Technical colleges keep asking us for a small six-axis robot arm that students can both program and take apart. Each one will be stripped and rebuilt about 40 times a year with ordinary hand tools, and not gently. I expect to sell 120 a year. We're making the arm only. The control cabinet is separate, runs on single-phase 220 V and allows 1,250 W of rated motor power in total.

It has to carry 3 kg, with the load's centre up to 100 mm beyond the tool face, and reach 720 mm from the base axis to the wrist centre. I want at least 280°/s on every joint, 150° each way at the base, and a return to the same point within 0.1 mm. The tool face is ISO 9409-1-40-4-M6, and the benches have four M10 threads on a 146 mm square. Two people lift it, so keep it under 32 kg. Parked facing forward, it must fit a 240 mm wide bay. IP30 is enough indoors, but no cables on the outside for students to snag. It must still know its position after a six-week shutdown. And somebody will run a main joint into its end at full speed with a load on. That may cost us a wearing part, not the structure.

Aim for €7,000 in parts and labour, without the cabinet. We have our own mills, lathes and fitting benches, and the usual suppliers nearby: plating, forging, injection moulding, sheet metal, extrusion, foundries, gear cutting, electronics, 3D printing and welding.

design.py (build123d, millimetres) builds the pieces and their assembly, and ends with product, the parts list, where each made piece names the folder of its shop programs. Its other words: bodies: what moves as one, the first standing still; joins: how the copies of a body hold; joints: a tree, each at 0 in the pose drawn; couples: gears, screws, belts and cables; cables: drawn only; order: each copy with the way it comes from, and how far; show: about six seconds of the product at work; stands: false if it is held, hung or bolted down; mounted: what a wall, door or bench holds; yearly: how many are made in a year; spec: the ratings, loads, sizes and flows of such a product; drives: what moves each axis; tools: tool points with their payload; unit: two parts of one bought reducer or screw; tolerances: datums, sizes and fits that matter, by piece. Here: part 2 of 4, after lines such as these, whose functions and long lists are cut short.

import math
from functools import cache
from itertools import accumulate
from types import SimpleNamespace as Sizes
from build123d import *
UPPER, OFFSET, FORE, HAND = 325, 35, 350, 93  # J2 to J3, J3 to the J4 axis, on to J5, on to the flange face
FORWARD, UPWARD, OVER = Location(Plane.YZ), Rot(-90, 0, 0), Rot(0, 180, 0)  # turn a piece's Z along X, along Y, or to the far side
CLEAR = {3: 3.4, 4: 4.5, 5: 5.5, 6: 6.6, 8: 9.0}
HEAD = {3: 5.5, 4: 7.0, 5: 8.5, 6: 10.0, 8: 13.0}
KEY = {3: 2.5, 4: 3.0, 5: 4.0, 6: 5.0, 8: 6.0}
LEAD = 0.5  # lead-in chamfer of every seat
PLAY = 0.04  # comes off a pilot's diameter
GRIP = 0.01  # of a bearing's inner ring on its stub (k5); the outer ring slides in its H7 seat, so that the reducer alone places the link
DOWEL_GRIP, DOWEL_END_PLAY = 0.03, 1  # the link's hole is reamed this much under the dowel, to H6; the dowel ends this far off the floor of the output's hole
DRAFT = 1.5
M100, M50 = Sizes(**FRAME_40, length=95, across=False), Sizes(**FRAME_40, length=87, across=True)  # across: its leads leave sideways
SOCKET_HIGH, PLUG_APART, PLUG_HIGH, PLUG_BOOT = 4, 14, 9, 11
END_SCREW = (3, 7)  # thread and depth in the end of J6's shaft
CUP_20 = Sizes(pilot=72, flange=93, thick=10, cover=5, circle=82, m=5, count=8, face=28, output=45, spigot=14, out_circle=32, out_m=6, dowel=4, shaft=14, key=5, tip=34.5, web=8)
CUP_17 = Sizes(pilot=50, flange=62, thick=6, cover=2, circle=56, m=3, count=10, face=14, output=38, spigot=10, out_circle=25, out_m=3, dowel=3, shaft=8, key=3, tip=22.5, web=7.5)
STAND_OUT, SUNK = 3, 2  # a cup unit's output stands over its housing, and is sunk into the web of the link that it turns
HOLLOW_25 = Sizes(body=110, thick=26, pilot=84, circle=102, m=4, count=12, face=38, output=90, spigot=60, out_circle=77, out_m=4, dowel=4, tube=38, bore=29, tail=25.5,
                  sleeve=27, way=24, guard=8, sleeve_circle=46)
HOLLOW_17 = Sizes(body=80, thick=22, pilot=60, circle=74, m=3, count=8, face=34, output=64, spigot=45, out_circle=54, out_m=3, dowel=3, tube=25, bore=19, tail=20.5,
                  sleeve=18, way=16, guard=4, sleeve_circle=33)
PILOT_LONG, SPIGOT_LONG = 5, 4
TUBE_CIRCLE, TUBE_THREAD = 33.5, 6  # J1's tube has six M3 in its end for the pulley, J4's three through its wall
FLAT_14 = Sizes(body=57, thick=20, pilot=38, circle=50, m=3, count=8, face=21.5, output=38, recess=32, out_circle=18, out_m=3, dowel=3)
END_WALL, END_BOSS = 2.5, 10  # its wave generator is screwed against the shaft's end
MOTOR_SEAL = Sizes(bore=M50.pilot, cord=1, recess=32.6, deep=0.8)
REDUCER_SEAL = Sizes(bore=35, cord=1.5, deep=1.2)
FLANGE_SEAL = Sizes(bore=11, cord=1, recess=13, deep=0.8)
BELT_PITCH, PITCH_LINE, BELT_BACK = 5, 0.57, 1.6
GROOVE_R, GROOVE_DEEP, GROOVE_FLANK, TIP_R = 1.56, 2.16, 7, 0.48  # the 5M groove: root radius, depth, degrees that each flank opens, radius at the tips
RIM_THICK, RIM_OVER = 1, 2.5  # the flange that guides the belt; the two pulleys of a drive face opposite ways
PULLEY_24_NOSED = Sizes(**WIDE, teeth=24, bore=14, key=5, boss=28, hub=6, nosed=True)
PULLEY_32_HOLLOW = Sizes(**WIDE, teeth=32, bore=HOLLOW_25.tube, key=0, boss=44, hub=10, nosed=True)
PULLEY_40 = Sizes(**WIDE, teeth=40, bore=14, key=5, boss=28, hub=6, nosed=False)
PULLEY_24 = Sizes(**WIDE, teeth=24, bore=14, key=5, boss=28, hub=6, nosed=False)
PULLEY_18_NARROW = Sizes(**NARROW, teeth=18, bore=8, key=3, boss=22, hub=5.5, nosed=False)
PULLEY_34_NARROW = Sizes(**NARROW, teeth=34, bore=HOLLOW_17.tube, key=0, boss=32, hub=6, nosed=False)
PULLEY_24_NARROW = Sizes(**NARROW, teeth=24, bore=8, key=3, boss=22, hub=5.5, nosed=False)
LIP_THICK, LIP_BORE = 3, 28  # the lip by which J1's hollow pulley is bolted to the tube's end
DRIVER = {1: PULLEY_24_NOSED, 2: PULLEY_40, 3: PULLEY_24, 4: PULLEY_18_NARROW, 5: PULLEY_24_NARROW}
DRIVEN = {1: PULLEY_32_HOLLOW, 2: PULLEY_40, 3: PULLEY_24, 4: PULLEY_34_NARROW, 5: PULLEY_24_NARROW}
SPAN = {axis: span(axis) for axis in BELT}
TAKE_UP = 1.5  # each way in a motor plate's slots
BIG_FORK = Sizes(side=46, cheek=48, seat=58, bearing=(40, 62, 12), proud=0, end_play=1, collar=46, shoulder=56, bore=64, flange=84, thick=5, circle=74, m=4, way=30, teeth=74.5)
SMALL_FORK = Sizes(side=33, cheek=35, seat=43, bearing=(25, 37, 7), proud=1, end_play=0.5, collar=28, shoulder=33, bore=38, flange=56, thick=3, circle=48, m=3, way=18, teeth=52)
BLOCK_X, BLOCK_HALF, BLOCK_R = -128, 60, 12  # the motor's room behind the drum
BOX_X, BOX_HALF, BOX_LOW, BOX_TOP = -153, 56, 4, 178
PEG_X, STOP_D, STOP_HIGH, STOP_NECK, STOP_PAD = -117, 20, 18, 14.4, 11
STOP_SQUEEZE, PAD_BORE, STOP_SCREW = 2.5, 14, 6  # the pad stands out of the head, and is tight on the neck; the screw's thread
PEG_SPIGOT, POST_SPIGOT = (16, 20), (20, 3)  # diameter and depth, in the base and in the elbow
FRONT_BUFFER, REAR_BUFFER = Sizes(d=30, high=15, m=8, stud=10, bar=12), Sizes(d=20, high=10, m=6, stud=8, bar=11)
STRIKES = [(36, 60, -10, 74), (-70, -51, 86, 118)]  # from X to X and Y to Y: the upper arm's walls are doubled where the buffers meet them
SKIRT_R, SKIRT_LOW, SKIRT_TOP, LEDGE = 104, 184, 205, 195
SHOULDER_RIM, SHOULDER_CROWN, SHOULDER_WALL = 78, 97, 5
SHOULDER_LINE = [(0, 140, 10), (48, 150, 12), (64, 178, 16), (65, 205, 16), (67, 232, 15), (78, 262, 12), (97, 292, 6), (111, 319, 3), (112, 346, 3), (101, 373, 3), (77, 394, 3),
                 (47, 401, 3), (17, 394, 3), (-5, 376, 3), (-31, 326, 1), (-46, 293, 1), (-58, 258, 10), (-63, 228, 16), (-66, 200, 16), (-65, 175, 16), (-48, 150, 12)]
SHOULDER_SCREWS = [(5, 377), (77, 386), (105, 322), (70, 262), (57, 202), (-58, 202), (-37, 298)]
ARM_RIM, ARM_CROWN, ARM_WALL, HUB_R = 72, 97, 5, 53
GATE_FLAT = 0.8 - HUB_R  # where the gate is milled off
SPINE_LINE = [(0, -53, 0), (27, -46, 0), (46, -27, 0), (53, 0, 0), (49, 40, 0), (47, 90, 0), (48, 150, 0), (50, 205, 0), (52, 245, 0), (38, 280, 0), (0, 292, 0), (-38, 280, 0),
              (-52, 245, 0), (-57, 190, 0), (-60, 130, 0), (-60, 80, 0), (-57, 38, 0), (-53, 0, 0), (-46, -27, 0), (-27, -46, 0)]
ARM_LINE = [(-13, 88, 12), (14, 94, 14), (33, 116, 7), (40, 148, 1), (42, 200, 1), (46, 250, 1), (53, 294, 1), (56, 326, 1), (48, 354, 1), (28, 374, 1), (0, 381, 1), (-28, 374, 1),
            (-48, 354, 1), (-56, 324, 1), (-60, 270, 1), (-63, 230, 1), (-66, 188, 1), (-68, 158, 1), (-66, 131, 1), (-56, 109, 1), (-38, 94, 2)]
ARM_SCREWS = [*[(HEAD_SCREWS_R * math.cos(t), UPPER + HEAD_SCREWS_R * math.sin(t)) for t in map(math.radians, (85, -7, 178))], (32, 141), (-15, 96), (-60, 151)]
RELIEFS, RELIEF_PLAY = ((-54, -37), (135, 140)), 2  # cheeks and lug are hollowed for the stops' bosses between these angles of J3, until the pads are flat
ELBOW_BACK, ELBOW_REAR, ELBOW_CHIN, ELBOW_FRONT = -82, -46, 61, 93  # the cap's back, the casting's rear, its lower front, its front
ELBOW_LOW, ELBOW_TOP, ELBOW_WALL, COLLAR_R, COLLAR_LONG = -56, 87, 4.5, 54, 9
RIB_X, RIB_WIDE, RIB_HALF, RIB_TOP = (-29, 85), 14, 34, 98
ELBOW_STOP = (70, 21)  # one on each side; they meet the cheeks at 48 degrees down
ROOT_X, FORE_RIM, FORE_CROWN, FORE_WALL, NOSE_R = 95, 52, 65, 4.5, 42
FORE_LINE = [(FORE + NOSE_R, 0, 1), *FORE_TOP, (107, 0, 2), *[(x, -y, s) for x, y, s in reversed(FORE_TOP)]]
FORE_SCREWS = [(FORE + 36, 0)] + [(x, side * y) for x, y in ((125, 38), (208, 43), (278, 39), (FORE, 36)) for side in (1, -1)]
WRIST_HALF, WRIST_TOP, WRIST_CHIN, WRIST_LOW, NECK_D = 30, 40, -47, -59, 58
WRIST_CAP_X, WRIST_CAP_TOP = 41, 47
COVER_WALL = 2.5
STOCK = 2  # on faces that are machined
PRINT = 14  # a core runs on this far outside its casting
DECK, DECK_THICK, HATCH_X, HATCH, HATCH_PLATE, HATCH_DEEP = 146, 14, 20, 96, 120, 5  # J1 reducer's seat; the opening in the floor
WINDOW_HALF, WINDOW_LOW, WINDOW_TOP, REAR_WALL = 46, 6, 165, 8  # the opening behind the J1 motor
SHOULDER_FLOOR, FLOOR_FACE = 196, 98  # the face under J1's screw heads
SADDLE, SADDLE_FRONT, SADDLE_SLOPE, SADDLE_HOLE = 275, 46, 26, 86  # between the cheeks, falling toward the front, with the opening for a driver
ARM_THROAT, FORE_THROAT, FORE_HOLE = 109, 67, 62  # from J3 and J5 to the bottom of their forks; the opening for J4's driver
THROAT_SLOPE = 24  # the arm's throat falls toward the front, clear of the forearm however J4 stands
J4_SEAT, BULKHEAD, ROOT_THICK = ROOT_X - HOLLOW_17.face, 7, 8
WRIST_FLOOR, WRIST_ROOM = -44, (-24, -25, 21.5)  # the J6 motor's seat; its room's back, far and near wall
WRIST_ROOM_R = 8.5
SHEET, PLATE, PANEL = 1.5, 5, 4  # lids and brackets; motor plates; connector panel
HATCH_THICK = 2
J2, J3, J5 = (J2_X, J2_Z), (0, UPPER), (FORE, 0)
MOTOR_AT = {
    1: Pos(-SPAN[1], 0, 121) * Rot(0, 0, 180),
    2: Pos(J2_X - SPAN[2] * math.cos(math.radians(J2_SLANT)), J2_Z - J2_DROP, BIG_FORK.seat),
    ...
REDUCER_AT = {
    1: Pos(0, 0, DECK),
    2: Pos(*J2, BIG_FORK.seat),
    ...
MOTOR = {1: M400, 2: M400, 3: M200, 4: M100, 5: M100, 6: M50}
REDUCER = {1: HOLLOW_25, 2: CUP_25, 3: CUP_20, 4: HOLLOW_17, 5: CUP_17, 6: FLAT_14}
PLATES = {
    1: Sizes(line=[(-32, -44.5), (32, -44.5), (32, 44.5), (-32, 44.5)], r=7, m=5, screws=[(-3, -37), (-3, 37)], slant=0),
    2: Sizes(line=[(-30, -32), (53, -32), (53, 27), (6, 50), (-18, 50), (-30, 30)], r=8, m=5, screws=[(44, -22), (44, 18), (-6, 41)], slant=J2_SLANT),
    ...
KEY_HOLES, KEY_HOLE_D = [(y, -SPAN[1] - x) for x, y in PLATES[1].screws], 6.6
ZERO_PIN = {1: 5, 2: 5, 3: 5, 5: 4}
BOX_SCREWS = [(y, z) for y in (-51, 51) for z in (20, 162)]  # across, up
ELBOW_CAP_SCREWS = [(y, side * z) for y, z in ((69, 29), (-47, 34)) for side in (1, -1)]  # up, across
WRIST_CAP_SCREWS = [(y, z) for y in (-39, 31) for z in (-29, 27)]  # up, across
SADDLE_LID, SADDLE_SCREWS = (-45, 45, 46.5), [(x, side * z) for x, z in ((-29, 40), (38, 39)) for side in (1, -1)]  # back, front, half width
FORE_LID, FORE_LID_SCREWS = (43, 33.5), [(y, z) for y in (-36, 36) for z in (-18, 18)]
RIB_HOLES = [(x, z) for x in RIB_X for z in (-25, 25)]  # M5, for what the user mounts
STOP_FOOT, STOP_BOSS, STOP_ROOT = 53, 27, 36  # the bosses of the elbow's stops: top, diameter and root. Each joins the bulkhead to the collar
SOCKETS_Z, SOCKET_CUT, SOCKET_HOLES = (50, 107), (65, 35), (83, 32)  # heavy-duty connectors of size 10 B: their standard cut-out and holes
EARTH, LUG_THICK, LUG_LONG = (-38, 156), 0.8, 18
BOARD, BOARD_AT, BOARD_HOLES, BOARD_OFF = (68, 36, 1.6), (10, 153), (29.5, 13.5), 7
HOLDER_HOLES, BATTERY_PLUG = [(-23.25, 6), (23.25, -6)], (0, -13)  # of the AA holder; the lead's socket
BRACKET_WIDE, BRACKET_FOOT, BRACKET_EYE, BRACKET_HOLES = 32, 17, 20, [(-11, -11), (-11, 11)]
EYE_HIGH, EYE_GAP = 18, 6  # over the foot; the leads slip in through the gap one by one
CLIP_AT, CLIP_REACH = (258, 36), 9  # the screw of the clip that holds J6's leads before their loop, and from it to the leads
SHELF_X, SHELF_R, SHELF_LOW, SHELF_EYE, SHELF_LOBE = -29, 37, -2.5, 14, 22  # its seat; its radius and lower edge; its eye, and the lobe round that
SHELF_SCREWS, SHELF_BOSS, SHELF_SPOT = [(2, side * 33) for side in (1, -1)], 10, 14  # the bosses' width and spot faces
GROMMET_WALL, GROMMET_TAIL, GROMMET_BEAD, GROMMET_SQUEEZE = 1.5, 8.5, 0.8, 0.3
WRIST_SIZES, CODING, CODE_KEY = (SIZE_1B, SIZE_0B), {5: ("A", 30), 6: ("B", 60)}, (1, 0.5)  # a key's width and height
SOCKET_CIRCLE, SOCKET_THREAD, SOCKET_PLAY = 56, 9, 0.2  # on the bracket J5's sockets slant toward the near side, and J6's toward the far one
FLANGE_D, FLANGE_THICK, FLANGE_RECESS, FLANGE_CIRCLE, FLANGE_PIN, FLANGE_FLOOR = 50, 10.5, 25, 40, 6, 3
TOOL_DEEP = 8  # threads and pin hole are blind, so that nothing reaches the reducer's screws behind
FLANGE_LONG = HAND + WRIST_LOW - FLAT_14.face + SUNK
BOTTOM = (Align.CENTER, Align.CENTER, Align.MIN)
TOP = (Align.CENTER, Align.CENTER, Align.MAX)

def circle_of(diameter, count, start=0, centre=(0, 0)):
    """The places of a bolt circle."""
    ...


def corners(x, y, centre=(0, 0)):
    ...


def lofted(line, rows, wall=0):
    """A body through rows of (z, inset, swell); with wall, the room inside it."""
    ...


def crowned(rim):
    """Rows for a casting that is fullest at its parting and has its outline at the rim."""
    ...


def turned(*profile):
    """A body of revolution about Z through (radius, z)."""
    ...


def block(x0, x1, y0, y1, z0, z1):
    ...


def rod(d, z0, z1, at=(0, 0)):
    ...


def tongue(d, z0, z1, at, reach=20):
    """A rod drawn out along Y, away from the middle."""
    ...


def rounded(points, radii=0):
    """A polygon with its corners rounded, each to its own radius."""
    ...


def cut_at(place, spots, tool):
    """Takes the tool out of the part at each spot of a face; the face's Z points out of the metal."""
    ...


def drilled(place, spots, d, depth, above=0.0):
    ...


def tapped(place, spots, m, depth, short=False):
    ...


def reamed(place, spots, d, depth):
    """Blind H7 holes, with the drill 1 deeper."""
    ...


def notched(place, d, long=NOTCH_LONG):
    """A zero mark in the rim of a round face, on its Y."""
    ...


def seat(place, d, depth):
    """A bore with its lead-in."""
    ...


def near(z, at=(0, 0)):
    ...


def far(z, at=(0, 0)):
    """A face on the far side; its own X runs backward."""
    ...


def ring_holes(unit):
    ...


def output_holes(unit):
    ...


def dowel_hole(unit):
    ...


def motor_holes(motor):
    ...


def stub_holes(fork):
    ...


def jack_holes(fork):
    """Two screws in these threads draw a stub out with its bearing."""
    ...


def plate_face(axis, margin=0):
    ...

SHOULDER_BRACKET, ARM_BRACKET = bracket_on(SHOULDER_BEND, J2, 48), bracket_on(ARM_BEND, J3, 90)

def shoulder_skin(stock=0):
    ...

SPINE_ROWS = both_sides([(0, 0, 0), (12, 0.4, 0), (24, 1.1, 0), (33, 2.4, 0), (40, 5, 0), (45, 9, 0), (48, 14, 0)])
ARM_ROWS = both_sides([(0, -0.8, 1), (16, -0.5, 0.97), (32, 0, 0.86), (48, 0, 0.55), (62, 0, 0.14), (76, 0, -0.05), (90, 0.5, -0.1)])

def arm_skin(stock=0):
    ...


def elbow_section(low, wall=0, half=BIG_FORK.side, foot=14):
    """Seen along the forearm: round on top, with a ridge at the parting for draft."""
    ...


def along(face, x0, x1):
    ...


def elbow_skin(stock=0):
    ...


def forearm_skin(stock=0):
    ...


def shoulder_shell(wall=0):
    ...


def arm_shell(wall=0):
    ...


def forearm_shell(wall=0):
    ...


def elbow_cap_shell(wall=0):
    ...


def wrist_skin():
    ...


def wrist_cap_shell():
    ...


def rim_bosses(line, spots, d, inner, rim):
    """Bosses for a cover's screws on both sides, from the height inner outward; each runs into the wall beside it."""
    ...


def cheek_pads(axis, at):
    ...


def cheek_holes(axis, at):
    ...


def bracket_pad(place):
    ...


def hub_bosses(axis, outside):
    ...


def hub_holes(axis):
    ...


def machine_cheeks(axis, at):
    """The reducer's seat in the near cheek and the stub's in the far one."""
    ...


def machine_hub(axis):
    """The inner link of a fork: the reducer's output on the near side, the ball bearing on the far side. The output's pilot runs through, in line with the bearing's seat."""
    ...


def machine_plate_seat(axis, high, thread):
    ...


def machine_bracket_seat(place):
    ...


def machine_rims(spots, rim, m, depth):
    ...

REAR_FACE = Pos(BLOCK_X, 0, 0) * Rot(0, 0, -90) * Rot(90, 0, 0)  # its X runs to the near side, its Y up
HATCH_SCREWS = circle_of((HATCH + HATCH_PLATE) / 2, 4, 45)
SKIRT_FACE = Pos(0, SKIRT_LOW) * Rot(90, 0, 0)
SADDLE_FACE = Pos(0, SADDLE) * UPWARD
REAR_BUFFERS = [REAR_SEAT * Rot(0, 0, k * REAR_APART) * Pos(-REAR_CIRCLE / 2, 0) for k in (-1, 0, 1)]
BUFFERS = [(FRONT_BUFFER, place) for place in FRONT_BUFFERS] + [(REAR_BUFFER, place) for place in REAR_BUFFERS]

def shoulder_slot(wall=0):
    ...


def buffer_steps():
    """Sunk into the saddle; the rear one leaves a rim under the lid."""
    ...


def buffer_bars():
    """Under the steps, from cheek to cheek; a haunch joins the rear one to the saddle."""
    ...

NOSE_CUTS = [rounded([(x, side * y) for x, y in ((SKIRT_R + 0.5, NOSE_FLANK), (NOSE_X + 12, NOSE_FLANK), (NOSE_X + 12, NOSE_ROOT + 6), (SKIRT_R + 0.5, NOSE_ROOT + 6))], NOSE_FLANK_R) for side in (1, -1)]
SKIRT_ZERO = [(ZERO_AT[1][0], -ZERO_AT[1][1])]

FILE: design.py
def shoulder_room():
    x, y, pad = MOTOR_AT[2].position.X, MOTOR_AT[2].position.Y, BIG_FORK.seat + STOCK
    sill = [block(-150, 150, 0, LEDGE + 4, side * (SHOULDER_RIM - 3), side * 150) for side in (1, -1)]
    sill += [block(bx - math.copysign(6, bx), 2 * bx, 0, by, side * (SHOULDER_RIM - 15), side * 150) for bx, by in SHOULDER_SCREWS[4:6] for side in (1, -1)]
    floor, top, rim = SHOULDER_FLOOR - 1.5, SHOULDER_FLOOR + STOCK, FLOOR_FACE / 2
    with BuildPart() as room:
        add(lofted(SHOULDER_LINE, crowned(SHOULDER_RIM), SHOULDER_WALL))
        add([block(-150, 150, 0, floor, -150, 150), UPWARD * turned((0, floor), (rim + 9, floor), (rim + 1, top), (0, top)), *sill], mode=Mode.SUBTRACT)
        add([shoulder_slot(4), *buffer_bars(), *cheek_pads(2, J2), bracket_pad(SHOULDER_BRACKET)], mode=Mode.SUBTRACT)
        add([block(x + 36, x + 52, 0, SADDLE + 15, BIG_FORK.cheek, pad), block(x - 16, x + 40, y + 32, y + 52, BIG_FORK.cheek, pad)], mode=Mode.SUBTRACT)  # the motor plate's bar and pad
        add(rim_bosses(SHOULDER_LINE, SHOULDER_SCREWS[:3] + SHOULDER_SCREWS[-1:], 10, BIG_FORK.cheek, SHOULDER_RIM), mode=Mode.SUBTRACT)
        add(rim_bosses(SHOULDER_LINE, SHOULDER_SCREWS[3:-1], 12, SHOULDER_RIM - 15, SHOULDER_RIM), mode=Mode.SUBTRACT)
        add([shoulder_slot(), *buffer_steps(), *cheek_holes(2, J2)])
        add([UPWARD * rod(SADDLE_HOLE, SADDLE - 12, SADDLE + 4), UPWARD * rod(HOLLOW_25.spigot - 2 * STOCK, SKIRT_LOW - PRINT, SHOULDER_FLOOR + 5)])
    return room.part


def make_shoulder():
    unit, floor = HOLLOW_25, SHOULDER_FLOOR - SKIRT_LOW
    with BuildPart() as shoulder:
        add(shoulder_skin())
        add(shoulder_room(), mode=Mode.SUBTRACT)
        seat(SKIRT_FACE, unit.spigot, floor + 3)
        add(UPWARD * rod(FLOOR_FACE, SHOULDER_FLOOR, SHOULDER_FLOOR + 4), mode=Mode.SUBTRACT)
        drilled(SKIRT_FACE, output_holes(unit), CLEAR[unit.out_m], floor + 1)
        drilled(SKIRT_FACE, dowel_hole(unit), unit.dowel - DOWEL_GRIP, floor + 1)
        drilled(SKIRT_FACE, KEY_HOLES, KEY_HOLE_D, LEDGE - SKIRT_LOW + 1)
        drilled(SKIRT_FACE, SKIRT_ZERO, ZERO_PIN[1], LEDGE - SKIRT_LOW + 1)
        for cut in NOSE_CUTS:
            extrude(SKIRT_FACE * cut, SKIRT_TOP - SKIRT_LOW, dir=(0, 1, 0), mode=Mode.SUBTRACT)
        machine_cheeks(2, J2)
        machine_plate_seat(2, 30, 11)
        machine_bracket_seat(SHOULDER_BRACKET)
        machine_rims(SHOULDER_SCREWS, SHOULDER_RIM, 4, 9.5)
        drilled(SADDLE_FACE, SADDLE_SCREWS, 3, 4.5)
        for buffer, place in BUFFERS:
            drilled(place, [(0, 0)], buffer.m, buffer.bar + 0.5)
    return shoulder.part


def arm_slot(wall=0):
    half = BIG_FORK.cheek + 1.2 * wall
    ramp = Pos(*J3) * Rot(0, 0, -THROAT_SLOPE) * block(0, 130, 0, -ARM_THROAT - wall, -half, half)
    return (rod(2 * (ARM_THROAT + wall), -half, half, J3) + ramp) & block(-82, 72, 0, UPPER + 70, -99, 99)


def stop_reliefs(wall=0):
    """Round the bosses of the elbow's stops: in both cheeks at the lower end of J3's travel, and in the lug at the upper end."""
    def hollow(turns):
        start, end = ((Pos(*J3) * Rot(0, 0, turn) * Pos(*ELBOW_STOP)).position for turn in turns)
        high = STOP_FOOT + RELIEF_PLAY + 2 * wall
        with BuildSketch() as way:
            SlotCenterPoint((start + end) / 2, end, STOP_BOSS + 2 * (RELIEF_PLAY + wall + high * math.tan(math.radians(DRAFT))))
        return Solid.extrude_taper(way.face(), (0, 0, high), DRAFT)

    down, up = map(hollow, RELIEFS)
    return [down, down.mirror(Plane.XY), up.mirror(Plane.XY)]


def arm_room():
    web = block(-99, 99, 0, UPPER - ARM_THROAT + 20, BIG_FORK.seat - 8, BIG_FORK.seat + STOCK)
    window = MOTOR_AT[3] * Solid.extrude(Pos(0, 0, -15) * rounded([(-33, -32), (38, -32), (38, 32), (-33, 32)], 4), (0, 0, 20))
    with BuildPart() as room:
        add(lofted(SPINE_LINE, SPINE_ROWS, ARM_WALL) & block(-99, 99, -99, 400, ARM_WALL - BIG_FORK.side, BIG_FORK.side - ARM_WALL))
        add(hub_bosses(2, 2 * HUB_R - 4), mode=Mode.SUBTRACT)
        add(lofted(ARM_LINE, ARM_ROWS, ARM_WALL))
        add([arm_slot(ARM_WALL), *cheek_pads(3, J3), bracket_pad(ARM_BRACKET), web - window], mode=Mode.SUBTRACT)
        add([*stop_reliefs(ARM_WALL)[:2], *[block(*strike, -BIG_FORK.side, BIG_FORK.side) for strike in STRIKES]], mode=Mode.SUBTRACT)
        add(rim_bosses(ARM_LINE, ARM_SCREWS[:3], 10, BIG_FORK.cheek, ARM_RIM) + rim_bosses(ARM_LINE, ARM_SCREWS[3:], 11, ARM_RIM - 15, ARM_RIM), mode=Mode.SUBTRACT)
        add([arm_slot(), *stop_reliefs(), *cheek_holes(3, J3), *hub_holes(2)])
    return room.part


def make_upper_arm():
    with BuildPart() as arm:
        add(arm_skin())
        add([arm_room(), block(-30, 30, GATE_FLAT, -70, -50, 50)], mode=Mode.SUBTRACT)
        machine_hub(2)
        machine_cheeks(3, J3)
        machine_plate_seat(3, 30, 11)
        machine_bracket_seat(ARM_BRACKET)
        machine_rims(ARM_SCREWS, ARM_RIM, 4, 9.5)
    return arm.part


ELBOW_REAR_FACE = Pos(ELBOW_REAR, 0) * FORWARD * Rot(180, 0, 0)
RIB_FACE = Pos(0, RIB_TOP) * UPWARD
ELBOW_STOPS = [near(STOP_FOOT, ELBOW_STOP), far(STOP_FOOT, ELBOW_STOP)]
SHELF = Pos(SHELF_X, OFFSET) * FORWARD * Rot(180, 0, 0)  # its X runs up, its Y to the far side
COLLAR_MARK = Pos(ELBOW_FRONT, OFFSET) * FORWARD * Rot(0, 0, 180)  # on the far side
BRIDGE_X = MOTOR_AT[4].position.X + PLATE  # the J4 motor's plate lies on the rear of a bridge
BRIDGE_SEAT = rounded(corners(19, 23.5, (33, 0)), 10.5)


def elbow_room():
    inner = ELBOW_LOW + ELBOW_WALL - 1
    chin = Solid.extrude(Pos(0, 0, -50) * rounded([(-99, inner), (J4_SEAT - BULKHEAD, inner), (J4_SEAT - BULKHEAD, 120), (-99, 120)], (0, 13, 0, 0)), (0, 0, 100))
    posts = [FORWARD * rod(11, ELBOW_REAR - PRINT - 1, ELBOW_REAR + 15, spot) for spot in ELBOW_CAP_SCREWS]
    posts += [SHELF * tongue(SHELF_BOSS, -16, STOCK, spot) for spot in SHELF_SCREWS]
    with BuildPart() as room:
        add(along(elbow_section(ELBOW_LOW, ELBOW_WALL), ELBOW_REAR - PRINT, J4_SEAT) & chin)
        add([*hub_bosses(3, CUP_20.pilot + 10), *posts, block(BRIDGE_X - STOCK, BRIDGE_X + 9, -1, 13, -50, 50)], mode=Mode.SUBTRACT)
        add(REDUCER_AT[4] * rod(HOLLOW_17.pilot - 2 * STOCK, -BULKHEAD - 2, 5))
        add(REDUCER_AT[4] * rod(HOLLOW_17.body - 1, STOCK, ELBOW_FRONT + PRINT - J4_SEAT))
        add(hub_holes(3))
    return room.part


def make_elbow_housing():
    bridge = MOTOR_AT[4] * Pos(0, 0, PLATE) * Rot(180, 0, 0)
    with BuildPart() as elbow:
        add(elbow_skin())
        add(elbow_room(), mode=Mode.SUBTRACT)
        machine_hub(3)
        drilled(REDUCER_AT[4], [(0, 0)], HOLLOW_17.body + 3, 0, above=40)
        seat(REDUCER_AT[4], HOLLOW_17.pilot, BULKHEAD + 1)
        drilled(REDUCER_AT[4], ring_holes(HOLLOW_17), HOLLOW_17.m, BULKHEAD + 1)
        extrude(bridge * BRIDGE_SEAT, 3, mode=Mode.SUBTRACT)
        drilled(bridge, PLATES[4].screws, PLATES[4].m, 10)
        tapped(ELBOW_REAR_FACE, ELBOW_CAP_SCREWS, 3, 8)
        tapped(RIB_FACE, RIB_HOLES, 5, 8)
        drilled(SHELF, SHELF_SCREWS, SHELF_SPOT, 0, above=STOCK + 1)
        tapped(SHELF, SHELF_SCREWS, 3, 8)
        for place in ELBOW_STOPS:
            seat(place, *POST_SPIGOT)
            drilled(place, [(0, 0)], STOP_SCREW, STOP_FOOT - STOP_ROOT)
        notched(COLLAR_MARK, 2 * COLLAR_R)
    return elbow.part


def forearm_slot(wall=0):
    half = SMALL_FORK.cheek + wall
    return block(FORE - FORE_THROAT - wall, FORE + NOSE_R + PRINT, -62, 62, -half, half)


ROOT_FACE = Pos(ROOT_X, 0) * FORWARD * Rot(180, 0, 0)
THROAT_FACE = Pos(FORE - FORE_THROAT, 0) * FORWARD


def forearm_room():
    x, _, z = MOTOR_AT[5].position
    with BuildPart() as room:
        add(lofted(FORE_LINE, crowned(FORE_RIM), FORE_WALL))
        add(FORWARD * turned((0, ROOT_X + ROOT_THICK + STOCK), (42, ROOT_X + ROOT_THICK + STOCK), (45, ROOT_X + ROOT_THICK + 6), (41, ROOT_X + 32), (0, ROOT_X + 32)))
        add([forearm_slot(FORE_WALL), *cheek_pads(5, J5)], mode=Mode.SUBTRACT)
        add([block(x - 21, x + 21, side * 22, side * 70, z - 8, z + STOCK) for side in (1, -1)], mode=Mode.SUBTRACT)  # the motor plate's ledges
        add(rim_bosses(FORE_LINE, FORE_SCREWS, 8, FORE_RIM - 13, FORE_RIM), mode=Mode.SUBTRACT)
        add(rim_bosses(FORE_LINE, [CLIP_AT], 8, FORE_RIM - 10, FORE_RIM)[1:], mode=Mode.SUBTRACT)  # the clip's boss, on the far side
        add([forearm_slot(), *cheek_holes(5, J5), THROAT_FACE * rod(FORE_HOLE, -8, 4)])
        add(FORWARD * rod(HOLLOW_17.spigot - 2 * STOCK, ROOT_X - PRINT, ROOT_X + 20))
    return room.part


def make_forearm():
    unit = HOLLOW_17
    with BuildPart() as forearm:
        add(forearm_skin())
        add(forearm_room(), mode=Mode.SUBTRACT)
        seat(ROOT_FACE, unit.spigot, ROOT_THICK + 3)
        add(FORWARD * rod(unit.output - 2, ROOT_X + ROOT_THICK, ROOT_X + ROOT_THICK + 4), mode=Mode.SUBTRACT)
        drilled(ROOT_FACE, output_holes(unit), CLEAR[unit.out_m], ROOT_THICK + 1)
        drilled(ROOT_FACE, dowel_hole(unit), unit.dowel - DOWEL_GRIP, ROOT_THICK + 1)
        machine_cheeks(5, J5)
        machine_plate_seat(5, 30, 9)
        machine_rims(FORE_SCREWS, FORE_RIM, 3, 8.5)
        tapped(far(FORE_RIM, CLIP_AT), [(0, 0)], 3, 6)
        drilled(THROAT_FACE, FORE_LID_SCREWS, 3, FORE_WALL + 0.5)
        notched(ROOT_FACE, 2 * COLLAR_R)
    return forearm.part


WRIST_POCKET = rounded([(WRIST_ROOM[0], -WRIST_ROOM[1]), (WRIST_ROOM[0], -WRIST_ROOM[2]), (WRIST_HALF + 12, -WRIST_ROOM[2]), (WRIST_HALF + 12, -WRIST_ROOM[1])], WRIST_ROOM_R)
HEAD_ROOM = 3.2  # J5's screw heads are sunk clear of the motor
WRIST_SEAT = Pos(0, WRIST_FLOOR) * UPWARD
WRIST_FRONT = Pos(WRIST_HALF, 0) * FORWARD
BEHIND = Rot(0, 0, 90)  # J6's zero marks lie at the back


def make_wrist_housing():
    unit, flat = CUP_17, FLAT_14
    with BuildPart() as wrist:
        add(wrist_skin())
        extrude(WRIST_SEAT * WRIST_POCKET, 100, mode=Mode.SUBTRACT)
        machine_hub(5)
        drilled(far(-WRIST_ROOM[2]), output_holes(unit), HEAD[3] + 0.5, HEAD_ROOM)
        drilled(WRIST_SEAT, [(0, 0)], MOTOR_SEAL.recess, MOTOR_SEAL.deep)
        seat(REDUCER_AT[6], flat.pilot, SUNK + REDUCER_SEAL.deep)
        drilled(REDUCER_AT[6], [(0, 0)], M50.pilot, WRIST_FLOOR - WRIST_LOW + 1)
        drilled(REDUCER_AT[6], motor_holes(M50), M50.m, WRIST_FLOOR - WRIST_LOW + 1)
        tapped(REDUCER_AT[6], ring_holes(flat), flat.m, 6)
        tapped(WRIST_FRONT, WRIST_CAP_SCREWS, 3, 7)
        notched(REDUCER_AT[6] * BEHIND, NECK_D)
    return wrist.part


# ================================================================ Covers, caps and lids


def side_cover(shell, spots, rim, m, under):
    """A crowned shell with a counterbored boss for each screw; under is the length of hole below the head."""
    with BuildPart() as cover:
        add(shell())
        add(shell(COVER_WALL).cut(*[rod(HEAD[m] + 5, rim - 2, rim + 30, spot) for spot in spots]), mode=Mode.SUBTRACT)
        cut_at(near(rim + under), spots, turned((0, -under), (CLEAR[m] / 2, -under), (CLEAR[m] / 2, 0), (HEAD[m] / 2 + 0.5, 0), (HEAD[m] / 2 + 0.5, 30), (0, 30)))
    return cover.part


UNDER_SHOULDER, UNDER_M4, UNDER_M3 = 4, 8, 5


@cache
def make_shoulder_cover():
    return side_cover(shoulder_shell, SHOULDER_SCREWS, SHOULDER_RIM, 4, UNDER_SHOULDER)


@cache
def make_arm_cover():
    return side_cover(arm_shell, ARM_SCREWS, ARM_RIM, 4, UNDER_M4)


@cache
def make_forearm_cover():
    return side_cover(forearm_shell, FORE_SCREWS, FORE_RIM, 3, UNDER_M3)


def far_cover(cover):
    with BuildPart() as mirrored:
        add(cover)
        mirror(about=Plane.XY, mode=Mode.REPLACE)
    return mirrored.part


def make_far_shoulder_cover():
    return far_cover(make_shoulder_cover())


def make_far_arm_cover():
    return far_cover(make_arm_cover())


def make_far_forearm_cover():
    return far_cover(make_forearm_cover())

def make_elbow_cap():
    posts = [ELBOW_REAR_FACE * tongue(11, -2, 50, spot) for spot in ELBOW_CAP_SCREWS]
    with BuildPart() as cap:
        add(elbow_cap_shell())
        add(elbow_cap_shell(COVER_WALL).cut(*posts), mode=Mode.SUBTRACT)
        drilled(ELBOW_REAR_FACE, ELBOW_CAP_SCREWS, CLEAR[3], 0, above=UNDER_M3)
        add([ELBOW_REAR_FACE * tongue(HEAD[3] + 1, UNDER_M3, 50, spot) for spot in ELBOW_CAP_SCREWS], mode=Mode.SUBTRACT)  # the heads lie in open notches
    return cap.part


def make_wrist_cap():
    back, far_wall, near_wall = WRIST_ROOM
    front, top, low = WRIST_CAP_X - COVER_WALL, WRIST_CAP_TOP - COVER_WALL, WRIST_CHIN + COVER_WALL
    with BuildPart() as cap:
        add(wrist_cap_shell())
        extrude(near(far_wall) * rounded([(back, low), (front, low), (front, top), (back, top)], (0, 0, 13, 0)), near_wall - far_wall, mode=Mode.SUBTRACT)
        drilled(WRIST_FRONT, WRIST_CAP_SCREWS, CLEAR[3], 0, above=UNDER_M3)
        drilled(WRIST_FRONT * near(UNDER_M3), WRIST_CAP_SCREWS, HEAD[3] + 0.5, 0, above=20)
        add([WRIST_FRONT * tongue(HEAD[3] + 0.5, UNDER_M3, 20, spot) for spot in WRIST_CAP_SCREWS[:2]], mode=Mode.SUBTRACT)  # the lower heads lie in open notches
    return cap.part


def flat_piece(face, thickness, holes):
    """A laser-cut piece; holes: (spots, diameter)."""
    with BuildPart() as piece:
        extrude(face, thickness)
        for spots, d in holes:
            drilled(near(thickness), spots, d, thickness)
    return piece.part


with BuildSketch() as saddle_lid:
    add(rounded([(x, side * SADDLE_LID[2]) for x, side in ((SADDLE_LID[0], 1), (SADDLE_LID[0], -1), (SADDLE_LID[1], -1), (SADDLE_LID[1], 1))], 4))
    with Locations(*[(place.position.X, place.position.Z) for place in REAR_BUFFERS]):
        Circle(REAR_BUFFER.d / 2 + 1.5, mode=Mode.SUBTRACT)  # round the rear buffers
SADDLE_LID_FACE = saddle_lid.face()
FORE_LID_FACE = rounded(corners(*FORE_LID), 4)


def make_shoulder_lid():
    return flat_piece(SADDLE_LID_FACE, SHEET, [(SADDLE_SCREWS, CLEAR[3])])


def make_forearm_lid():
    return flat_piece(FORE_LID_FACE, SHEET, [(FORE_LID_SCREWS, CLEAR[3])])


def make_bottom_plate():
    return flat_piece(Face(Wire.make_circle(HATCH_PLATE / 2)), HATCH_THICK, [(HATCH_SCREWS + BRACKET_HOLES, CLEAR[4])])


# ================================================================ Connector box, drawn on the base's rear face

BOX_DEEP = BLOCK_X - BOX_X
BOX_FACE = rounded(corners(BOX_HALF, (BOX_TOP - BOX_LOW) / 2, (0, (BOX_TOP + BOX_LOW) / 2)), 4)
BOX_ROOM = rounded(corners(WINDOW_HALF, (BOX_TOP - BOX_LOW) / 2 - 5, (0, (BOX_TOP + BOX_LOW) / 2)), 6.5)
PANEL_FACE = REAR_FACE * near(BOX_DEEP)
SOCKET_SCREWS = [spot for z in SOCKETS_Z for spot in corners(SOCKET_HOLES[0] / 2, SOCKET_HOLES[1] / 2, (0, z))]
SOCKET_WINDOWS = [rounded(corners(SOCKET_CUT[0] / 2, SOCKET_CUT[1] / 2, (0, z)), 2) for z in SOCKETS_Z]
BOARD_SCREWS = corners(*BOARD_HOLES, BOARD_AT)
BOARD_PLACE = PANEL_FACE * far(BOARD_OFF, BOARD_AT)


def make_connector_box():
    with BuildPart() as box:
        extrude(BOX_FACE, BOX_DEEP)
        extrude(BOX_ROOM, BOX_DEEP, mode=Mode.SUBTRACT)
        drilled(near(BOX_DEEP), BOX_SCREWS, CLEAR[4], BOX_DEEP)
    return box.part


def make_connector_panel():
    return flat_piece(BOX_FACE.cut(*SOCKET_WINDOWS).face(), PANEL, [(BOX_SCREWS, CLEAR[4]), (SOCKET_SCREWS, 4), (BOARD_SCREWS, 3), ([EARTH], 6)])


def make_battery_board():
    return flat_piece(rounded(corners(BOARD[0] / 2, BOARD[1] / 2)), BOARD[2], [(corners(*BOARD_HOLES), 3.2), (HOLDER_HOLES, 2.64)])


# ================================================================ Drive pieces


def make_motor_plate(axis):
    plate, motor = PLATES[axis], MOTOR[axis]
    with BuildPart() as piece:
        extrude(plate_face(axis), PLATE)
        seat(Rot(180, 0, 0), motor.pilot, PLATE)
        drilled(near(PLATE), motor_holes(motor), motor.m, PLATE)
        for slot in plate_slots(axis):
            extrude(slot, PLATE, mode=Mode.SUBTRACT)
    return piece.part


def plate_slots(axis):
    plate = PLATES[axis]
    with BuildSketch() as slots, Locations(*plate.screws):
        SlotCenterToCenter(2 * TAKE_UP, CLEAR[plate.m], rotation=plate.slant)
    return slots.faces()


def make_j1_motor_plate():
    return make_motor_plate(1)


def make_j2_motor_plate():
    return make_motor_plate(2)


def make_j3_motor_plate():
    return make_motor_plate(3)


def make_j4_motor_plate():
    return make_motor_plate(4)


def make_j5_motor_plate():
    return make_motor_plate(5)


def tip_radius(pulley):
    return pulley.teeth * BELT_PITCH / (2 * math.pi) - PITCH_LINE


def groove_centre(pulley):
    return tip_radius(pulley) - GROOVE_DEEP + GROOVE_R


def tooth_form(pulley):
    """The section through the teeth, with a groove on +X."""
    with BuildSketch() as groove:
        with BuildLine():
            root = CenterArc((0, 0), GROOVE_R, 90 + GROOVE_FLANK, 180 - 2 * GROOVE_FLANK)
            upper = PolarLine(root @ 0, GROOVE_DEEP, GROOVE_FLANK)
            lower = PolarLine(root @ 1, GROOVE_DEEP, -GROOVE_FLANK)
            Line(upper @ 1, lower @ 1)
        make_face()
    with BuildSketch() as form:
        Circle(tip_radius(pulley))
        with PolarLocations(groove_centre(pulley), pulley.teeth):
            add(groove.sketch, mode=Mode.SUBTRACT)
        fillet(form.vertices().group_by(SortBy.DISTANCE, tol_digits=2)[-1], TIP_R)
    return form.face()


def pulley_ends(pulley):
    """The teeth begin at z = 0."""
    rim = pulley.face + RIM_THICK
    return (-pulley.hub, rim) if pulley.nosed else (0, rim + pulley.hub)


def key_top(shaft, key):
    """A DIN 6885 key stands 0.4 of its width over the shaft; the hub's keyway is 0.3 deeper."""
    return shaft / 2 + 0.4 * key


SET_SCREW_AT, SET_SCREW_LONG, EDGE = 3, 5, 0.3  # M3 screws from the hub's end; broken edges
TUBE_HOLES = circle_of(TUBE_CIRCLE, 6)


def pulley_outline(pulley):
    """Round the outside, from the open end to the flange's end."""
    tip, hub, rim, (first, last) = tip_radius(pulley), pulley.boss / 2, pulley.face + RIM_THICK, pulley_ends(pulley)
    teeth = [(tip, 0), (tip, pulley.face), (tip + RIM_OVER, pulley.face), (tip + RIM_OVER, rim)]
    return [(hub - EDGE, first), (hub, first + EDGE), (hub, 0), *teeth] if pulley.nosed else [*teeth, (hub, rim), (hub, last - EDGE), (hub - EDGE, last)]


def pulley_bore(pulley):
    """From the flange's end back to the open end."""
    bore, (first, last) = pulley.bore / 2, pulley_ends(pulley)
    lipped = [(bore, first + LIP_THICK), (LIP_BORE / 2, first + LIP_THICK), (LIP_BORE / 2, first)]
    return [(bore + LEAD, last), (bore, last - LEAD), *(lipped if pulley is PULLEY_32_HOLLOW else [(bore, first + LEAD), (bore + LEAD, first)])]


def hub_faces(pulley):
    """Where screws enter the hub: one set screw over a key, or three that go on into J4's tube."""
    first, last = pulley_ends(pulley)
    face = Pos(pulley.boss / 2, 0, first + SET_SCREW_AT if pulley.nosed else last - SET_SCREW_AT) * Rot(0, 90, 0)
    return [Rot(0, 0, turn) * face for turn in ((0,) if pulley.key else (0, 120, 240) if pulley is PULLEY_34_NARROW else ())]


def make_pulley(pulley):
    first, last = pulley_ends(pulley)
    with BuildPart() as wheel:
        add(turned(*pulley_outline(pulley), *pulley_bore(pulley)))
        with BuildSketch():
            Circle(tip_radius(pulley) + RIM_OVER)
            add(tooth_form(pulley), mode=Mode.SUBTRACT)
        extrude(amount=pulley.face, mode=Mode.SUBTRACT)
        if pulley.key:
            add(block(0, key_top(pulley.bore, pulley.key) + 0.3, -pulley.key / 2, pulley.key / 2, first, last), mode=Mode.SUBTRACT)
        for face in hub_faces(pulley):
            drilled(face, [(0, 0)], 3 if pulley.key else CLEAR[3], (pulley.boss - pulley.bore) / 2 + 1, above=1)
        if pulley is PULLEY_32_HOLLOW:
            drilled(near(first + LIP_THICK), TUBE_HOLES, CLEAR[3], LIP_THICK)
    return wheel.part


def make_nosed_pulley_24():
    return make_pulley(PULLEY_24_NOSED)


def make_hollow_pulley_32():
    return make_pulley(PULLEY_32_HOLLOW)


def make_pulley_40():
    return make_pulley(PULLEY_40)


def make_pulley_24():
    return make_pulley(PULLEY_24)


def make_narrow_pulley_18():
    return make_pulley(PULLEY_18_NARROW)


def make_narrow_hollow_pulley_34():
    return make_pulley(PULLEY_34_NARROW)


def make_narrow_pulley_24():
    return make_pulley(PULLEY_24_NARROW)


MOUTH = 2  # stubs flare by this much where the harness leaves them


def stub_outline(fork):
    """From the nose to the flange's back; z = 0 is the seat."""
    inner, _, wide = fork.bearing
    side, cheek, journal, pilot = fork.side + fork.proud - fork.seat, fork.cheek - fork.seat, (inner + GRIP) / 2, (fork.bore - PLAY) / 2
    return [(journal - LEAD, side - wide), (journal, side - wide + LEAD), (journal, side), (fork.collar / 2, side), (fork.collar / 2, cheek), (pilot - LEAD, cheek), (pilot, cheek + LEAD),
            (pilot, 0), (fork.flange / 2, 0), (fork.flange / 2, fork.thick - EDGE), (fork.flange / 2 - EDGE, fork.thick)]


def make_stub(fork):
    line, way = stub_outline(fork), fork.way / 2
    with BuildPart() as stub:
        add(turned(*line, (way + MOUTH, fork.thick), (way, fork.thick - MOUTH), (way, line[0][1] + MOUTH), (way + MOUTH, line[0][1])))
        drilled(near(fork.thick), stub_holes(fork), CLEAR[fork.m], fork.thick)
        drilled(near(fork.thick), jack_holes(fork), fork.m, fork.thick)
    return stub.part


def make_large_stub():
    return make_stub(BIG_FORK)


def make_small_stub():
    return make_stub(SMALL_FORK)


SLEEVE_FLANGE = 3
SLEEVE_PILOT, SLEEVE_PLAY = 6, 0.1  # a pilot in the output's bore centres the sleeve in the input tube


def sleeve_outline(unit):
    """From the tube's end to the flange's back; z = 0 lies on the reducer's spigot. It keeps the harness off the fast input tube and the pulley's screws."""
    tube, rim, end = unit.sleeve / 2, unit.spigot / 2 - 2, -(SPIGOT_LONG + unit.face + unit.tail + unit.guard)
    pilot = (unit.bore - SLEEVE_PLAY) / 2
    return [(tube - EDGE, end), (tube, end + EDGE), (tube, -SLEEVE_PILOT - 2 * LEAD), (pilot, -SLEEVE_PILOT), (pilot, 0), (rim, 0), (rim, SLEEVE_FLANGE)]


def sleeve_holes(unit):
    return circle_of(unit.sleeve_circle, 2)


def make_sleeve(unit):
    line = sleeve_outline(unit)
    way, end = unit.way / 2, line[0][1]
    with BuildPart() as sleeve:
        add(turned(*line, (way + MOUTH, SLEEVE_FLANGE), (way, SLEEVE_FLANGE - MOUTH), (way, end + EDGE), (way + EDGE, end)))
        drilled(near(SLEEVE_FLANGE), sleeve_holes(unit), CLEAR[3], SLEEVE_FLANGE)
    return sleeve.part


def make_j1_sleeve():
    return make_sleeve(HOLLOW_25)


def make_j4_sleeve():
    return make_sleeve(HOLLOW_17)


def make_harness_bracket():
    """An angle with its foot toward -X, and an open eye for the harness's grommet."""
    half = BRACKET_WIDE / 2
    side = rounded([(-BRACKET_FOOT, 0), (0, 0), (0, EYE_HIGH), (-SHEET, EYE_HIGH), (-SHEET, SHEET), (-BRACKET_FOOT, SHEET)], (0, 2 * SHEET, 0, 0, SHEET, 0))
    with BuildPart() as bracket:
        extrude(Plane.XZ * side, half, both=True)
        with BuildSketch(Plane.YZ), Locations((0, EYE_HIGH)):
            Circle(half)
            Rectangle(BRACKET_WIDE, half, align=(Align.CENTER, Align.MAX), mode=Mode.SUBTRACT)
            Rectangle(EYE_GAP, half, align=(Align.CENTER, Align.MIN), mode=Mode.SUBTRACT)
        extrude(amount=-SHEET)
        drilled(FORWARD, [(0, EYE_HIGH)], BRACKET_EYE, SHEET)
        drilled(near(SHEET), BRACKET_HOLES, CLEAR[4], SHEET)
    return bracket.part


def socket_place(n, kind):
    """On the elbow's bracket, for axis 5 or 6; kind 0 is power, 1 the encoder."""
    return near(SHEET) * Rot(0, 0, WRIST_SIZES[kind].slant * (1 if n == 6 else -1)) * Pos(SOCKET_CIRCLE / 2, 0)


def flatted(size, play=0):
    """A socket's section: its thread, with two flats against turning."""
    with BuildSketch() as section:
        Circle((size.m + play) / 2)
        Rectangle(2 * size.m, size.flats + play, mode=Mode.INTERSECT)
    return section.face()


def shelf_face():
    """The outline, with the eye open toward the bottom."""
    with BuildSketch() as shelf:
        Circle(SHELF_R)
        split(bisect_by=Plane.YZ.offset(SHELF_LOW))
        Circle(SHELF_LOBE / 2)
        fillet(shelf.vertices().filter_by_position(Axis.X, SHELF_LOW - 1, SHELF_LOW + 1), 2)
        Circle(SHELF_EYE / 2, mode=Mode.SUBTRACT)
        Rectangle(SHELF_R, EYE_GAP, align=(Align.MAX, Align.CENTER), mode=Mode.SUBTRACT)
    return shelf.face()


def shelf_windows():
    return [socket_place(n, kind) * near(-SHEET) * flatted(size, SOCKET_PLAY) for n in CODING for kind, size in enumerate(WRIST_SIZES)]


def make_elbow_bracket():
    return flat_piece(shelf_face().cut(*shelf_windows()).face(), SHEET, [(SHELF_SCREWS, CLEAR[3])])


STOP_CAP, STOP_BORE, STOP_SEAT = STOP_D / 2 - STOP_SQUEEZE, HEAD[STOP_SCREW] + 0.5, STOP_HIGH - STOP_SCREW


def stop_outline(spigot):
    """From the spigot's end to the head's top; z = 0 is the pad's underside."""
    foot, sunk, neck = (spigot[0] - PLAY) / 2, spigot[1], STOP_NECK / 2
    return [(foot - LEAD, -sunk), (foot, LEAD - sunk), (foot, 0), (neck, 0), (neck, STOP_PAD), (STOP_CAP, STOP_PAD), (STOP_CAP, STOP_HIGH - 2 * LEAD), (STOP_CAP - 2 * LEAD, STOP_HIGH)]


def make_stop_post(spigot=POST_SPIGOT):
    with BuildPart() as post:
        add(turned(*stop_outline(spigot), (0, STOP_HIGH), (0, -spigot[1])))
        with Locations(near(STOP_HIGH)):
            CounterBoreHole(CLEAR[STOP_SCREW] / 2, STOP_BORE / 2, STOP_HIGH - STOP_SEAT)
    return post.part


def make_j1_stop_post():
    return make_stop_post(PEG_SPIGOT)


def make_stop_pad():
    """It is pushed over the post's head, and grips the neck."""
    with BuildPart() as pad:
        Cylinder(STOP_D / 2, STOP_PAD, align=BOTTOM)
        Hole(PAD_BORE / 2)
    return pad.part


HUB = (FLAT_14.recess - PLAY) / 2
FLANGE_LINE = [(HUB - LEAD, 0), (HUB, LEAD), (HUB, FLANGE_LONG - FLANGE_THICK), (FLANGE_D / 2 - LEAD, FLANGE_LONG - FLANGE_THICK), (FLANGE_D / 2, FLANGE_LONG - FLANGE_THICK + LEAD),
               (FLANGE_D / 2, FLANGE_LONG - LEAD), (FLANGE_D / 2 - LEAD, FLANGE_LONG)]
TOOL_HOLES, TOOL_PIN = circle_of(FLANGE_CIRCLE, 4, 45), [(FLANGE_CIRCLE / 2, 0)]


def make_tool_flange():
    with BuildPart() as flange:
        add(turned(*FLANGE_LINE, (0, FLANGE_LONG), (0, 0)))
        seat(near(FLANGE_LONG), FLANGE_RECESS, FLANGE_LONG - FLANGE_FLOOR)
        tapped(near(FLANGE_LONG), TOOL_HOLES, 6, TOOL_DEEP, short=True)
        reamed(near(FLANGE_LONG), TOOL_PIN, FLANGE_PIN, TOOL_DEEP)
        notched(near(FLANGE_LONG) * BEHIND, FLANGE_D, FLANGE_THICK)
        drilled(near(FLANGE_FLOOR), output_holes(FLAT_14), CLEAR[3], FLANGE_FLOOR)
        drilled(near(FLANGE_FLOOR), dowel_hole(FLAT_14), FLAT_14.dowel - DOWEL_GRIP, FLANGE_FLOOR)
        drilled(far(0), [(0, 0)], FLANGE_SEAL.recess, FLANGE_SEAL.deep)
    return flange.part


# ================================================================ Bought pieces

GAP = 0.05  # between the parts of a unit that turn in each other


def keyed(shaft, key, z0, z1):
    return block(0, key_top(shaft, key), -key / 2, key / 2, z0, z1)


def plug_places(motor):
    """Power, then encoder: Z points out of the motor's side, X along the lead."""
    base = Pos(motor.side / 2 + SOCKET_HIGH, 4, 30 - motor.length) * Rot(90, 0, 0) if motor.across else Pos(motor.side / 2 + SOCKET_HIGH, 0, 14 - motor.length)
    return [base * Pos(0, side * PLUG_APART / 2) * Location(Plane(origin=(0, 0, 0), x_dir=(0, 0, 1), z_dir=(1, 0, 0))) for side in (1, -1)]


def plug_nose(grip=0):
    x, y = 5 + grip, 4 + grip
    return Solid.extrude(rounded([(-x, -y), (x, -y), (x, y - 2), (x - 2, y), (-x, y)]), (0, 0, 0.5 - SOCKET_HIGH))  # the cut corner keys it


def make_motor_plug():
    with BuildPart() as plug:
        Box(14, 12, PLUG_HIGH, align=BOTTOM)
        chamfer(plug.edges().group_by(Axis.Z)[-1], 1)
        add([plug_nose(0.02), near(PLUG_HIGH / 2) * FORWARD * rod(7, 6, PLUG_BOOT)])
    return plug.part


def flute_of(motor):
    """Half the width of a motor's side, between the flutes for its screws."""
    return motor.circle / 2 / math.sqrt(2) - HEAD[motor.m] / 2 - 0.5


@cache
def make_motor(length):
    motor = next(m for m in MOTOR.values() if m.length == length)
    flute = flute_of(motor)
    with BuildPart() as case:
        Box(motor.side, motor.side, motor.length, align=TOP)
        Cylinder(motor.corner / 2, motor.length, align=TOP, mode=Mode.INTERSECT)
        add([block(i * flute, i * motor.side, j * flute, j * motor.side, -motor.ear, -motor.length) for i, j in corners(1, 1)], mode=Mode.SUBTRACT)
        add([rod(motor.pilot - PLAY, 0, 2.5), *[place * block(-8, 8, -PLUG_APART / 2, PLUG_APART / 2, -SOCKET_HIGH - 1, 0) for place in plug_places(motor)]])
        add([place * plug_nose() for place in plug_places(motor)], mode=Mode.SUBTRACT)
        drilled(Location(), motor_holes(motor), CLEAR[motor.m], motor.ear)
        add([rod(motor.shaft + GAP, 25 - motor.length, 3), rod(motor.side / 2 + 1, -motor.length / 2 - 0.5, -11.5)], mode=Mode.SUBTRACT)
    return case.part


@cache
def make_rotor(length):
    motor = next(m for m in MOTOR.values() if m.length == length)
    with BuildPart() as rotor:
        add([rod(motor.shaft, 25.5 - motor.length, motor.reach), rod(motor.side / 2, -motor.length / 2, -12), keyed(motor.shaft, motor.key, 6, motor.reach - 1)])
        if motor is M50:
            drilled(near(motor.reach), [(0, 0)], *END_SCREW)
    return rotor.part


def output_face(unit):
    """Z points out of the output."""
    if unit is FLAT_14:
        return near(unit.face - SUNK)
    return near(unit.face) if unit in (HOLLOW_25, HOLLOW_17) else near(-unit.face) * Rot(180, 0, 0)


def thread_depth(unit):
    return 6 if unit is FLAT_14 else {3: 7, 4: 10, 6: 10, 8: 12}[unit.out_m] + 3 * (unit is HOLLOW_17)


def drill_output(unit):
    drilled(output_face(unit), output_holes(unit), unit.out_m, thread_depth(unit))
    drilled(output_face(unit), dowel_hole(unit), unit.dowel, dowel_depth(unit))


def dowel_depth(unit):
    return unit.dowel + 2


def cup_unit(unit):
    """Housing with its rigid spline, output with its flexible cup, and input with the wave generator."""
    out, nose, top, disc = unit.output / 2, STAND_OUT - unit.face, unit.thick + unit.cover, thread_depth(unit) + 2 - unit.face
    pilot, spigot, cup, rim = (unit.pilot - PLAY) / 2, (unit.spigot - PLAY) / 2, out + 2, unit.thick - 2
    with BuildPart() as housing:
        add(turned((out + GAP, nose), (pilot - LEAD, nose), (pilot, nose + LEAD), (pilot, 0), (unit.flange / 2, 0), (unit.flange / 2, unit.thick), (cup + 3, unit.thick), (cup + 3, top),
                   (unit.shaft / 2 + GAP, top), (unit.shaft / 2 + GAP, rim + 0.5), (cup + GAP, rim + 0.5), (cup + GAP, disc - 2 - GAP), (out + GAP, disc - 2 - GAP)))
        drilled(near(unit.thick), ring_holes(unit), CLEAR[unit.m], unit.thick)
    with BuildPart() as output:
        add(turned((0, -unit.face - SPIGOT_LONG), (spigot, -unit.face - SPIGOT_LONG), (spigot, -unit.face), (out - PLAY / 2, -unit.face),
                   (out - PLAY / 2, disc - 2), (cup, disc - 2), (cup, rim), (cup - 1, rim), (cup - 1, disc), (0, disc)))
        drill_output(unit)
    with BuildPart() as wave:
        add([rod(2 * (cup - 1 - GAP), rim - 7, rim), rod(unit.shaft, rim - 7, unit.tip), keyed(unit.shaft, unit.key, top + 2, unit.tip - 0.5)])
    return housing.part, output.part, wave.part


J4_TEETH = 1 - HOLLOW_17.tail  # where the teeth of J4's hollow pulley begin


def tube_threads(unit):
    """Face, places and depth of the M3 threads that hold the pulley."""
    if unit is HOLLOW_25:
        return [(far(unit.tail), TUBE_HOLES, TUBE_THREAD)]
    return [(near(J4_TEETH) * face * near((unit.tube - PULLEY_34_NARROW.boss) / 2), [(0, 0)], (unit.tube - unit.bore) / 2 + 0.2) for face in hub_faces(PULLEY_34_NARROW)]


def hollow_unit(unit):
    """The flexible hat is fixed with the housing; the rigid spline turns with the output."""
    out, tube, bore, race, ceiling = unit.output / 2, unit.tube / 2, unit.bore / 2, unit.output / 2 - 6, unit.face - 4
    pilot, spigot, top = (unit.pilot - PLAY) / 2, (unit.spigot - PLAY) / 2, unit.face + SPIGOT_LONG
    with BuildPart() as housing:
        add(turned((tube + GAP, -PILOT_LONG), (pilot, -PILOT_LONG), (pilot, 0), (unit.body / 2, 0), (unit.body / 2, unit.thick), (race + GAP, unit.thick), (race + GAP, 16 + GAP),
                   (race + 3, 16 + GAP), (race + 3, 8 - GAP), (race + GAP, 8 - GAP), (race + GAP, 3), (tube + GAP, 3)))
        drilled(near(unit.thick), ring_holes(unit), CLEAR[unit.m], unit.thick)
    with BuildPart() as output:
        add(turned((race - 5, 8), (race + 3 - GAP, 8), (race + 3 - GAP, 16), (race, 16), (race, unit.thick + 0.5), (out, unit.thick + 0.5), (out, unit.face), (spigot, unit.face), (spigot, top),
                   (bore, top), (bore, ceiling), (tube + GAP, ceiling), (tube + GAP, unit.thick), (race - 5, unit.thick)))
        drill_output(unit)
        drilled(near(top), sleeve_holes(unit), 3, 6)
    with BuildPart() as wave:
        add(turned((bore, -unit.tail), (tube, -unit.tail), (tube, 9), (race - 5 - GAP, 9), (race - 5 - GAP, 18), (tube, 18), (tube, ceiling - 0.5), (bore, ceiling - 0.5)))
        for face, spots, depth in tube_threads(unit):
            drilled(face, spots, 3, depth)
    return housing.part, output.part, wave.part


SHAFT_END = M50.reach + WRIST_LOW - WRIST_FLOOR  # of the J6 motor, from its reducer's seat


def flat_unit(unit):
    out, pilot, rim, disc = unit.output / 2, (unit.pilot - PLAY) / 2, unit.body / 2, SHAFT_END + 1.5
    with BuildPart() as housing:
        add(turned((8, -SUNK), (pilot, -SUNK), (pilot, 0), (rim - 1.5, 0), (rim - 1.5, 1), (rim, 2.5), (rim, unit.thick - LEAD), (rim - LEAD, unit.thick), (out + GAP, unit.thick),
                   (out + GAP, 14 + GAP), (out + 2, 14 + GAP), (out + 2, 0.5), (8, 0.5)))
        drilled(near(unit.thick), ring_holes(unit), CLEAR[unit.m], unit.thick)
    with BuildPart() as output:
        add(turned((END_BOSS / 2 + 0.5, disc), (out + 1, disc), (out + 1, 1), (out + 2 - GAP, 1), (out + 2 - GAP, 14), (out, 14), (out, unit.face), (END_BOSS / 2 + 0.5, unit.face)))
        drilled(near(unit.face), [(0, 0)], unit.recess, SUNK)
        drill_output(unit)
    with BuildPart() as wave:
        add([rod(2 * (out + 1 - GAP), 1, 9), rod(2 * M50.shaft + 4, 1, disc - 0.5), rod(END_BOSS, 1, SHAFT_END + END_WALL)])
        add([rod(M50.shaft, 0, SHAFT_END), block(0, key_top(M50.shaft, M50.key) + 0.3, -M50.key / 2, M50.key / 2, 0, SHAFT_END - 0.5)], mode=Mode.SUBTRACT)
        drilled(near(SHAFT_END + END_WALL), [(0, 0)], CLEAR[END_SCREW[0]], END_WALL)
    return housing.part, output.part, wave.part


@cache
def make_reducer(axis):
    return {1: hollow_unit, 4: hollow_unit, 6: flat_unit}.get(axis, cup_unit)(REDUCER[axis])


def belt_line(axis, out):
    """Round both pulleys, this far outside their tips."""
    big, small, far_end = tip_radius(DRIVEN[axis]) + out, tip_radius(DRIVER[axis]) + out, SPAN[axis]
    slant = math.acos((big - small) / far_end)
    a, b = (big * math.cos(slant), big * math.sin(slant)), (far_end + small * math.cos(slant), small * math.sin(slant))
    with BuildSketch() as line:
        with BuildLine():
            Line(b, a)
            ThreePointArc(a, (-big, 0), (a[0], -a[1]))
            Line((a[0], -a[1]), (b[0], -b[1]))
            ThreePointArc((b[0], -b[1]), (far_end + small, 0), b)
        make_face()
    return line.face()


def make_belt(axis):
    """Drawn as its back, which lies on the pulleys' tips; the teeth lie in the grooves"""
    pulley = DRIVEN[axis]
    with BuildPart() as belt:
        extrude(near((pulley.face - pulley.belt) / 2) * (belt_line(axis, BELT_BACK) - belt_line(axis, 0.01)), pulley.belt, dir=(0, 0, 1))
    return belt.part


def tube(outer, inner, length, edge=0):
    with BuildPart() as piece:
        Cylinder(outer / 2, length, align=BOTTOM)
        Hole(inner / 2)
        if edge:
            chamfer(piece.edges().filter_by(GeomType.CIRCLE), edge)
    return piece.part


def make_bearing(inner, outer, wide):
    """Inner ring, and outer ring with balls and seals."""
    between = inner + 0.32 * (outer - inner)
    return tube(between, inner, wide, EDGE), tube(outer, between + 2 * GAP, wide, EDGE)


def make_large_bearing():
    inner, outer, wide = BIG_FORK.bearing
    rings, balls = make_bearing(inner, outer, wide), inner + 0.68 * (outer - inner)
    with BuildPart() as inner_ring:
        add([rings[0], near(wide / 3) * tube(balls, inner + 2, wide / 3)])
    with BuildPart() as outer_ring:
        add(rings[1])
        add(rod(balls + 2 * GAP, wide / 3 - GAP, 2 * wide / 3 + GAP), mode=Mode.SUBTRACT)
    return inner_ring.part, outer_ring.part


@cache
def make_screw(m, length, head="cap"):
    """ISO 4762 cap screw, ISO 7380 button head, or ISO 4026 set screw."""
    tip = [(0, -length), (0.38 * m, -length), (m / 2, 0.12 * m - length), (m / 2, 0)]
    crown = {"cap": [(HEAD[m] / 2, 0), (HEAD[m] / 2, 0.9 * m), (HEAD[m] / 2 - 0.1 * m, m)],
             "button": [(0.95 * m, 0), (0.95 * m, 0.1 * m), (0.8 * m, 0.33 * m), (0.45 * m, 0.55 * m)], "set": []}[head]
    top, key = (crown[-1][1] if crown else 0), KEY[m] * {"cap": 1, "button": 0.8, "set": 0.6}[head]
    with BuildPart() as screw:
        add(turned(*tip, *crown, (0, top)))
        with BuildSketch(Plane.XY.offset(top)):
            RegularPolygon(key / 2, 6, major_radius=False)
        extrude(amount=-0.5 * m, mode=Mode.SUBTRACT)
    return screw.part


DOWEL_LONG = {3: 8, 4: 12, 5: 14}


def make_dowel(d):
    with BuildPart() as dowel:
        Cylinder(d / 2, DOWEL_LONG[d], align=BOTTOM)
        chamfer(dowel.edges().filter_by(GeomType.CIRCLE), 0.1 * d)
    return dowel.part


def make_o_ring(seal):
    """Drawn round, about its middle plane; its seat squeezes it by a fifth."""
    with BuildPart() as o_ring:
        Torus((seal.bore + seal.cord) / 2, seal.cord / 2)
    return o_ring.part


NUT = {4: (7, 3.2), 6: (10, 5.2)}  # ISO 4032: across flats, height


def make_nut(m, size=None):
    across, high = size or NUT[m]
    with BuildPart() as nut:
        with BuildSketch():
            RegularPolygon(across / 2, 6, major_radius=False)
            Circle(m / 2, mode=Mode.SUBTRACT)
        extrude(amount=high)
    return nut.part


WASHER = {4: (9, 4.3, 0.8), 5: (10, 5.3, 1), 6: (12, 6.4, 1.6)}  # ISO 7089


def make_grommet(eye, bore):
    """It is squeezed into its eye. Its mouth flares toward the joint; its tail, toward +Z, takes the tie behind a bead."""
    r, way, wall = eye / 2 + GROMMET_SQUEEZE / 2, bore / 2, GROMMET_WALL
    lip, tail, mouth, bead = eye / 2 + 2, way + wall, -SHEET - wall, GROMMET_TAIL - wall
    with BuildPart() as grommet:
        add(turned((way, -SHEET), (tail, mouth), (lip, mouth), (lip, -SHEET), (r, -SHEET), (r, 0), (lip, 0), (lip, wall), (tail, wall),
                   (tail, bead), (tail + GROMMET_BEAD, bead), (tail + GROMMET_BEAD, GROMMET_TAIL), (way, GROMMET_TAIL)))
    return grommet.part


def liner_length(fork):
    return fork.thick - stub_outline(fork)[0][1]


def make_liner(fork):
    """A length of hose that keeps the harness off a stub's bore and both its mouths."""
    return tube(fork.way - 0.1, fork.way - 2, liner_length(fork))
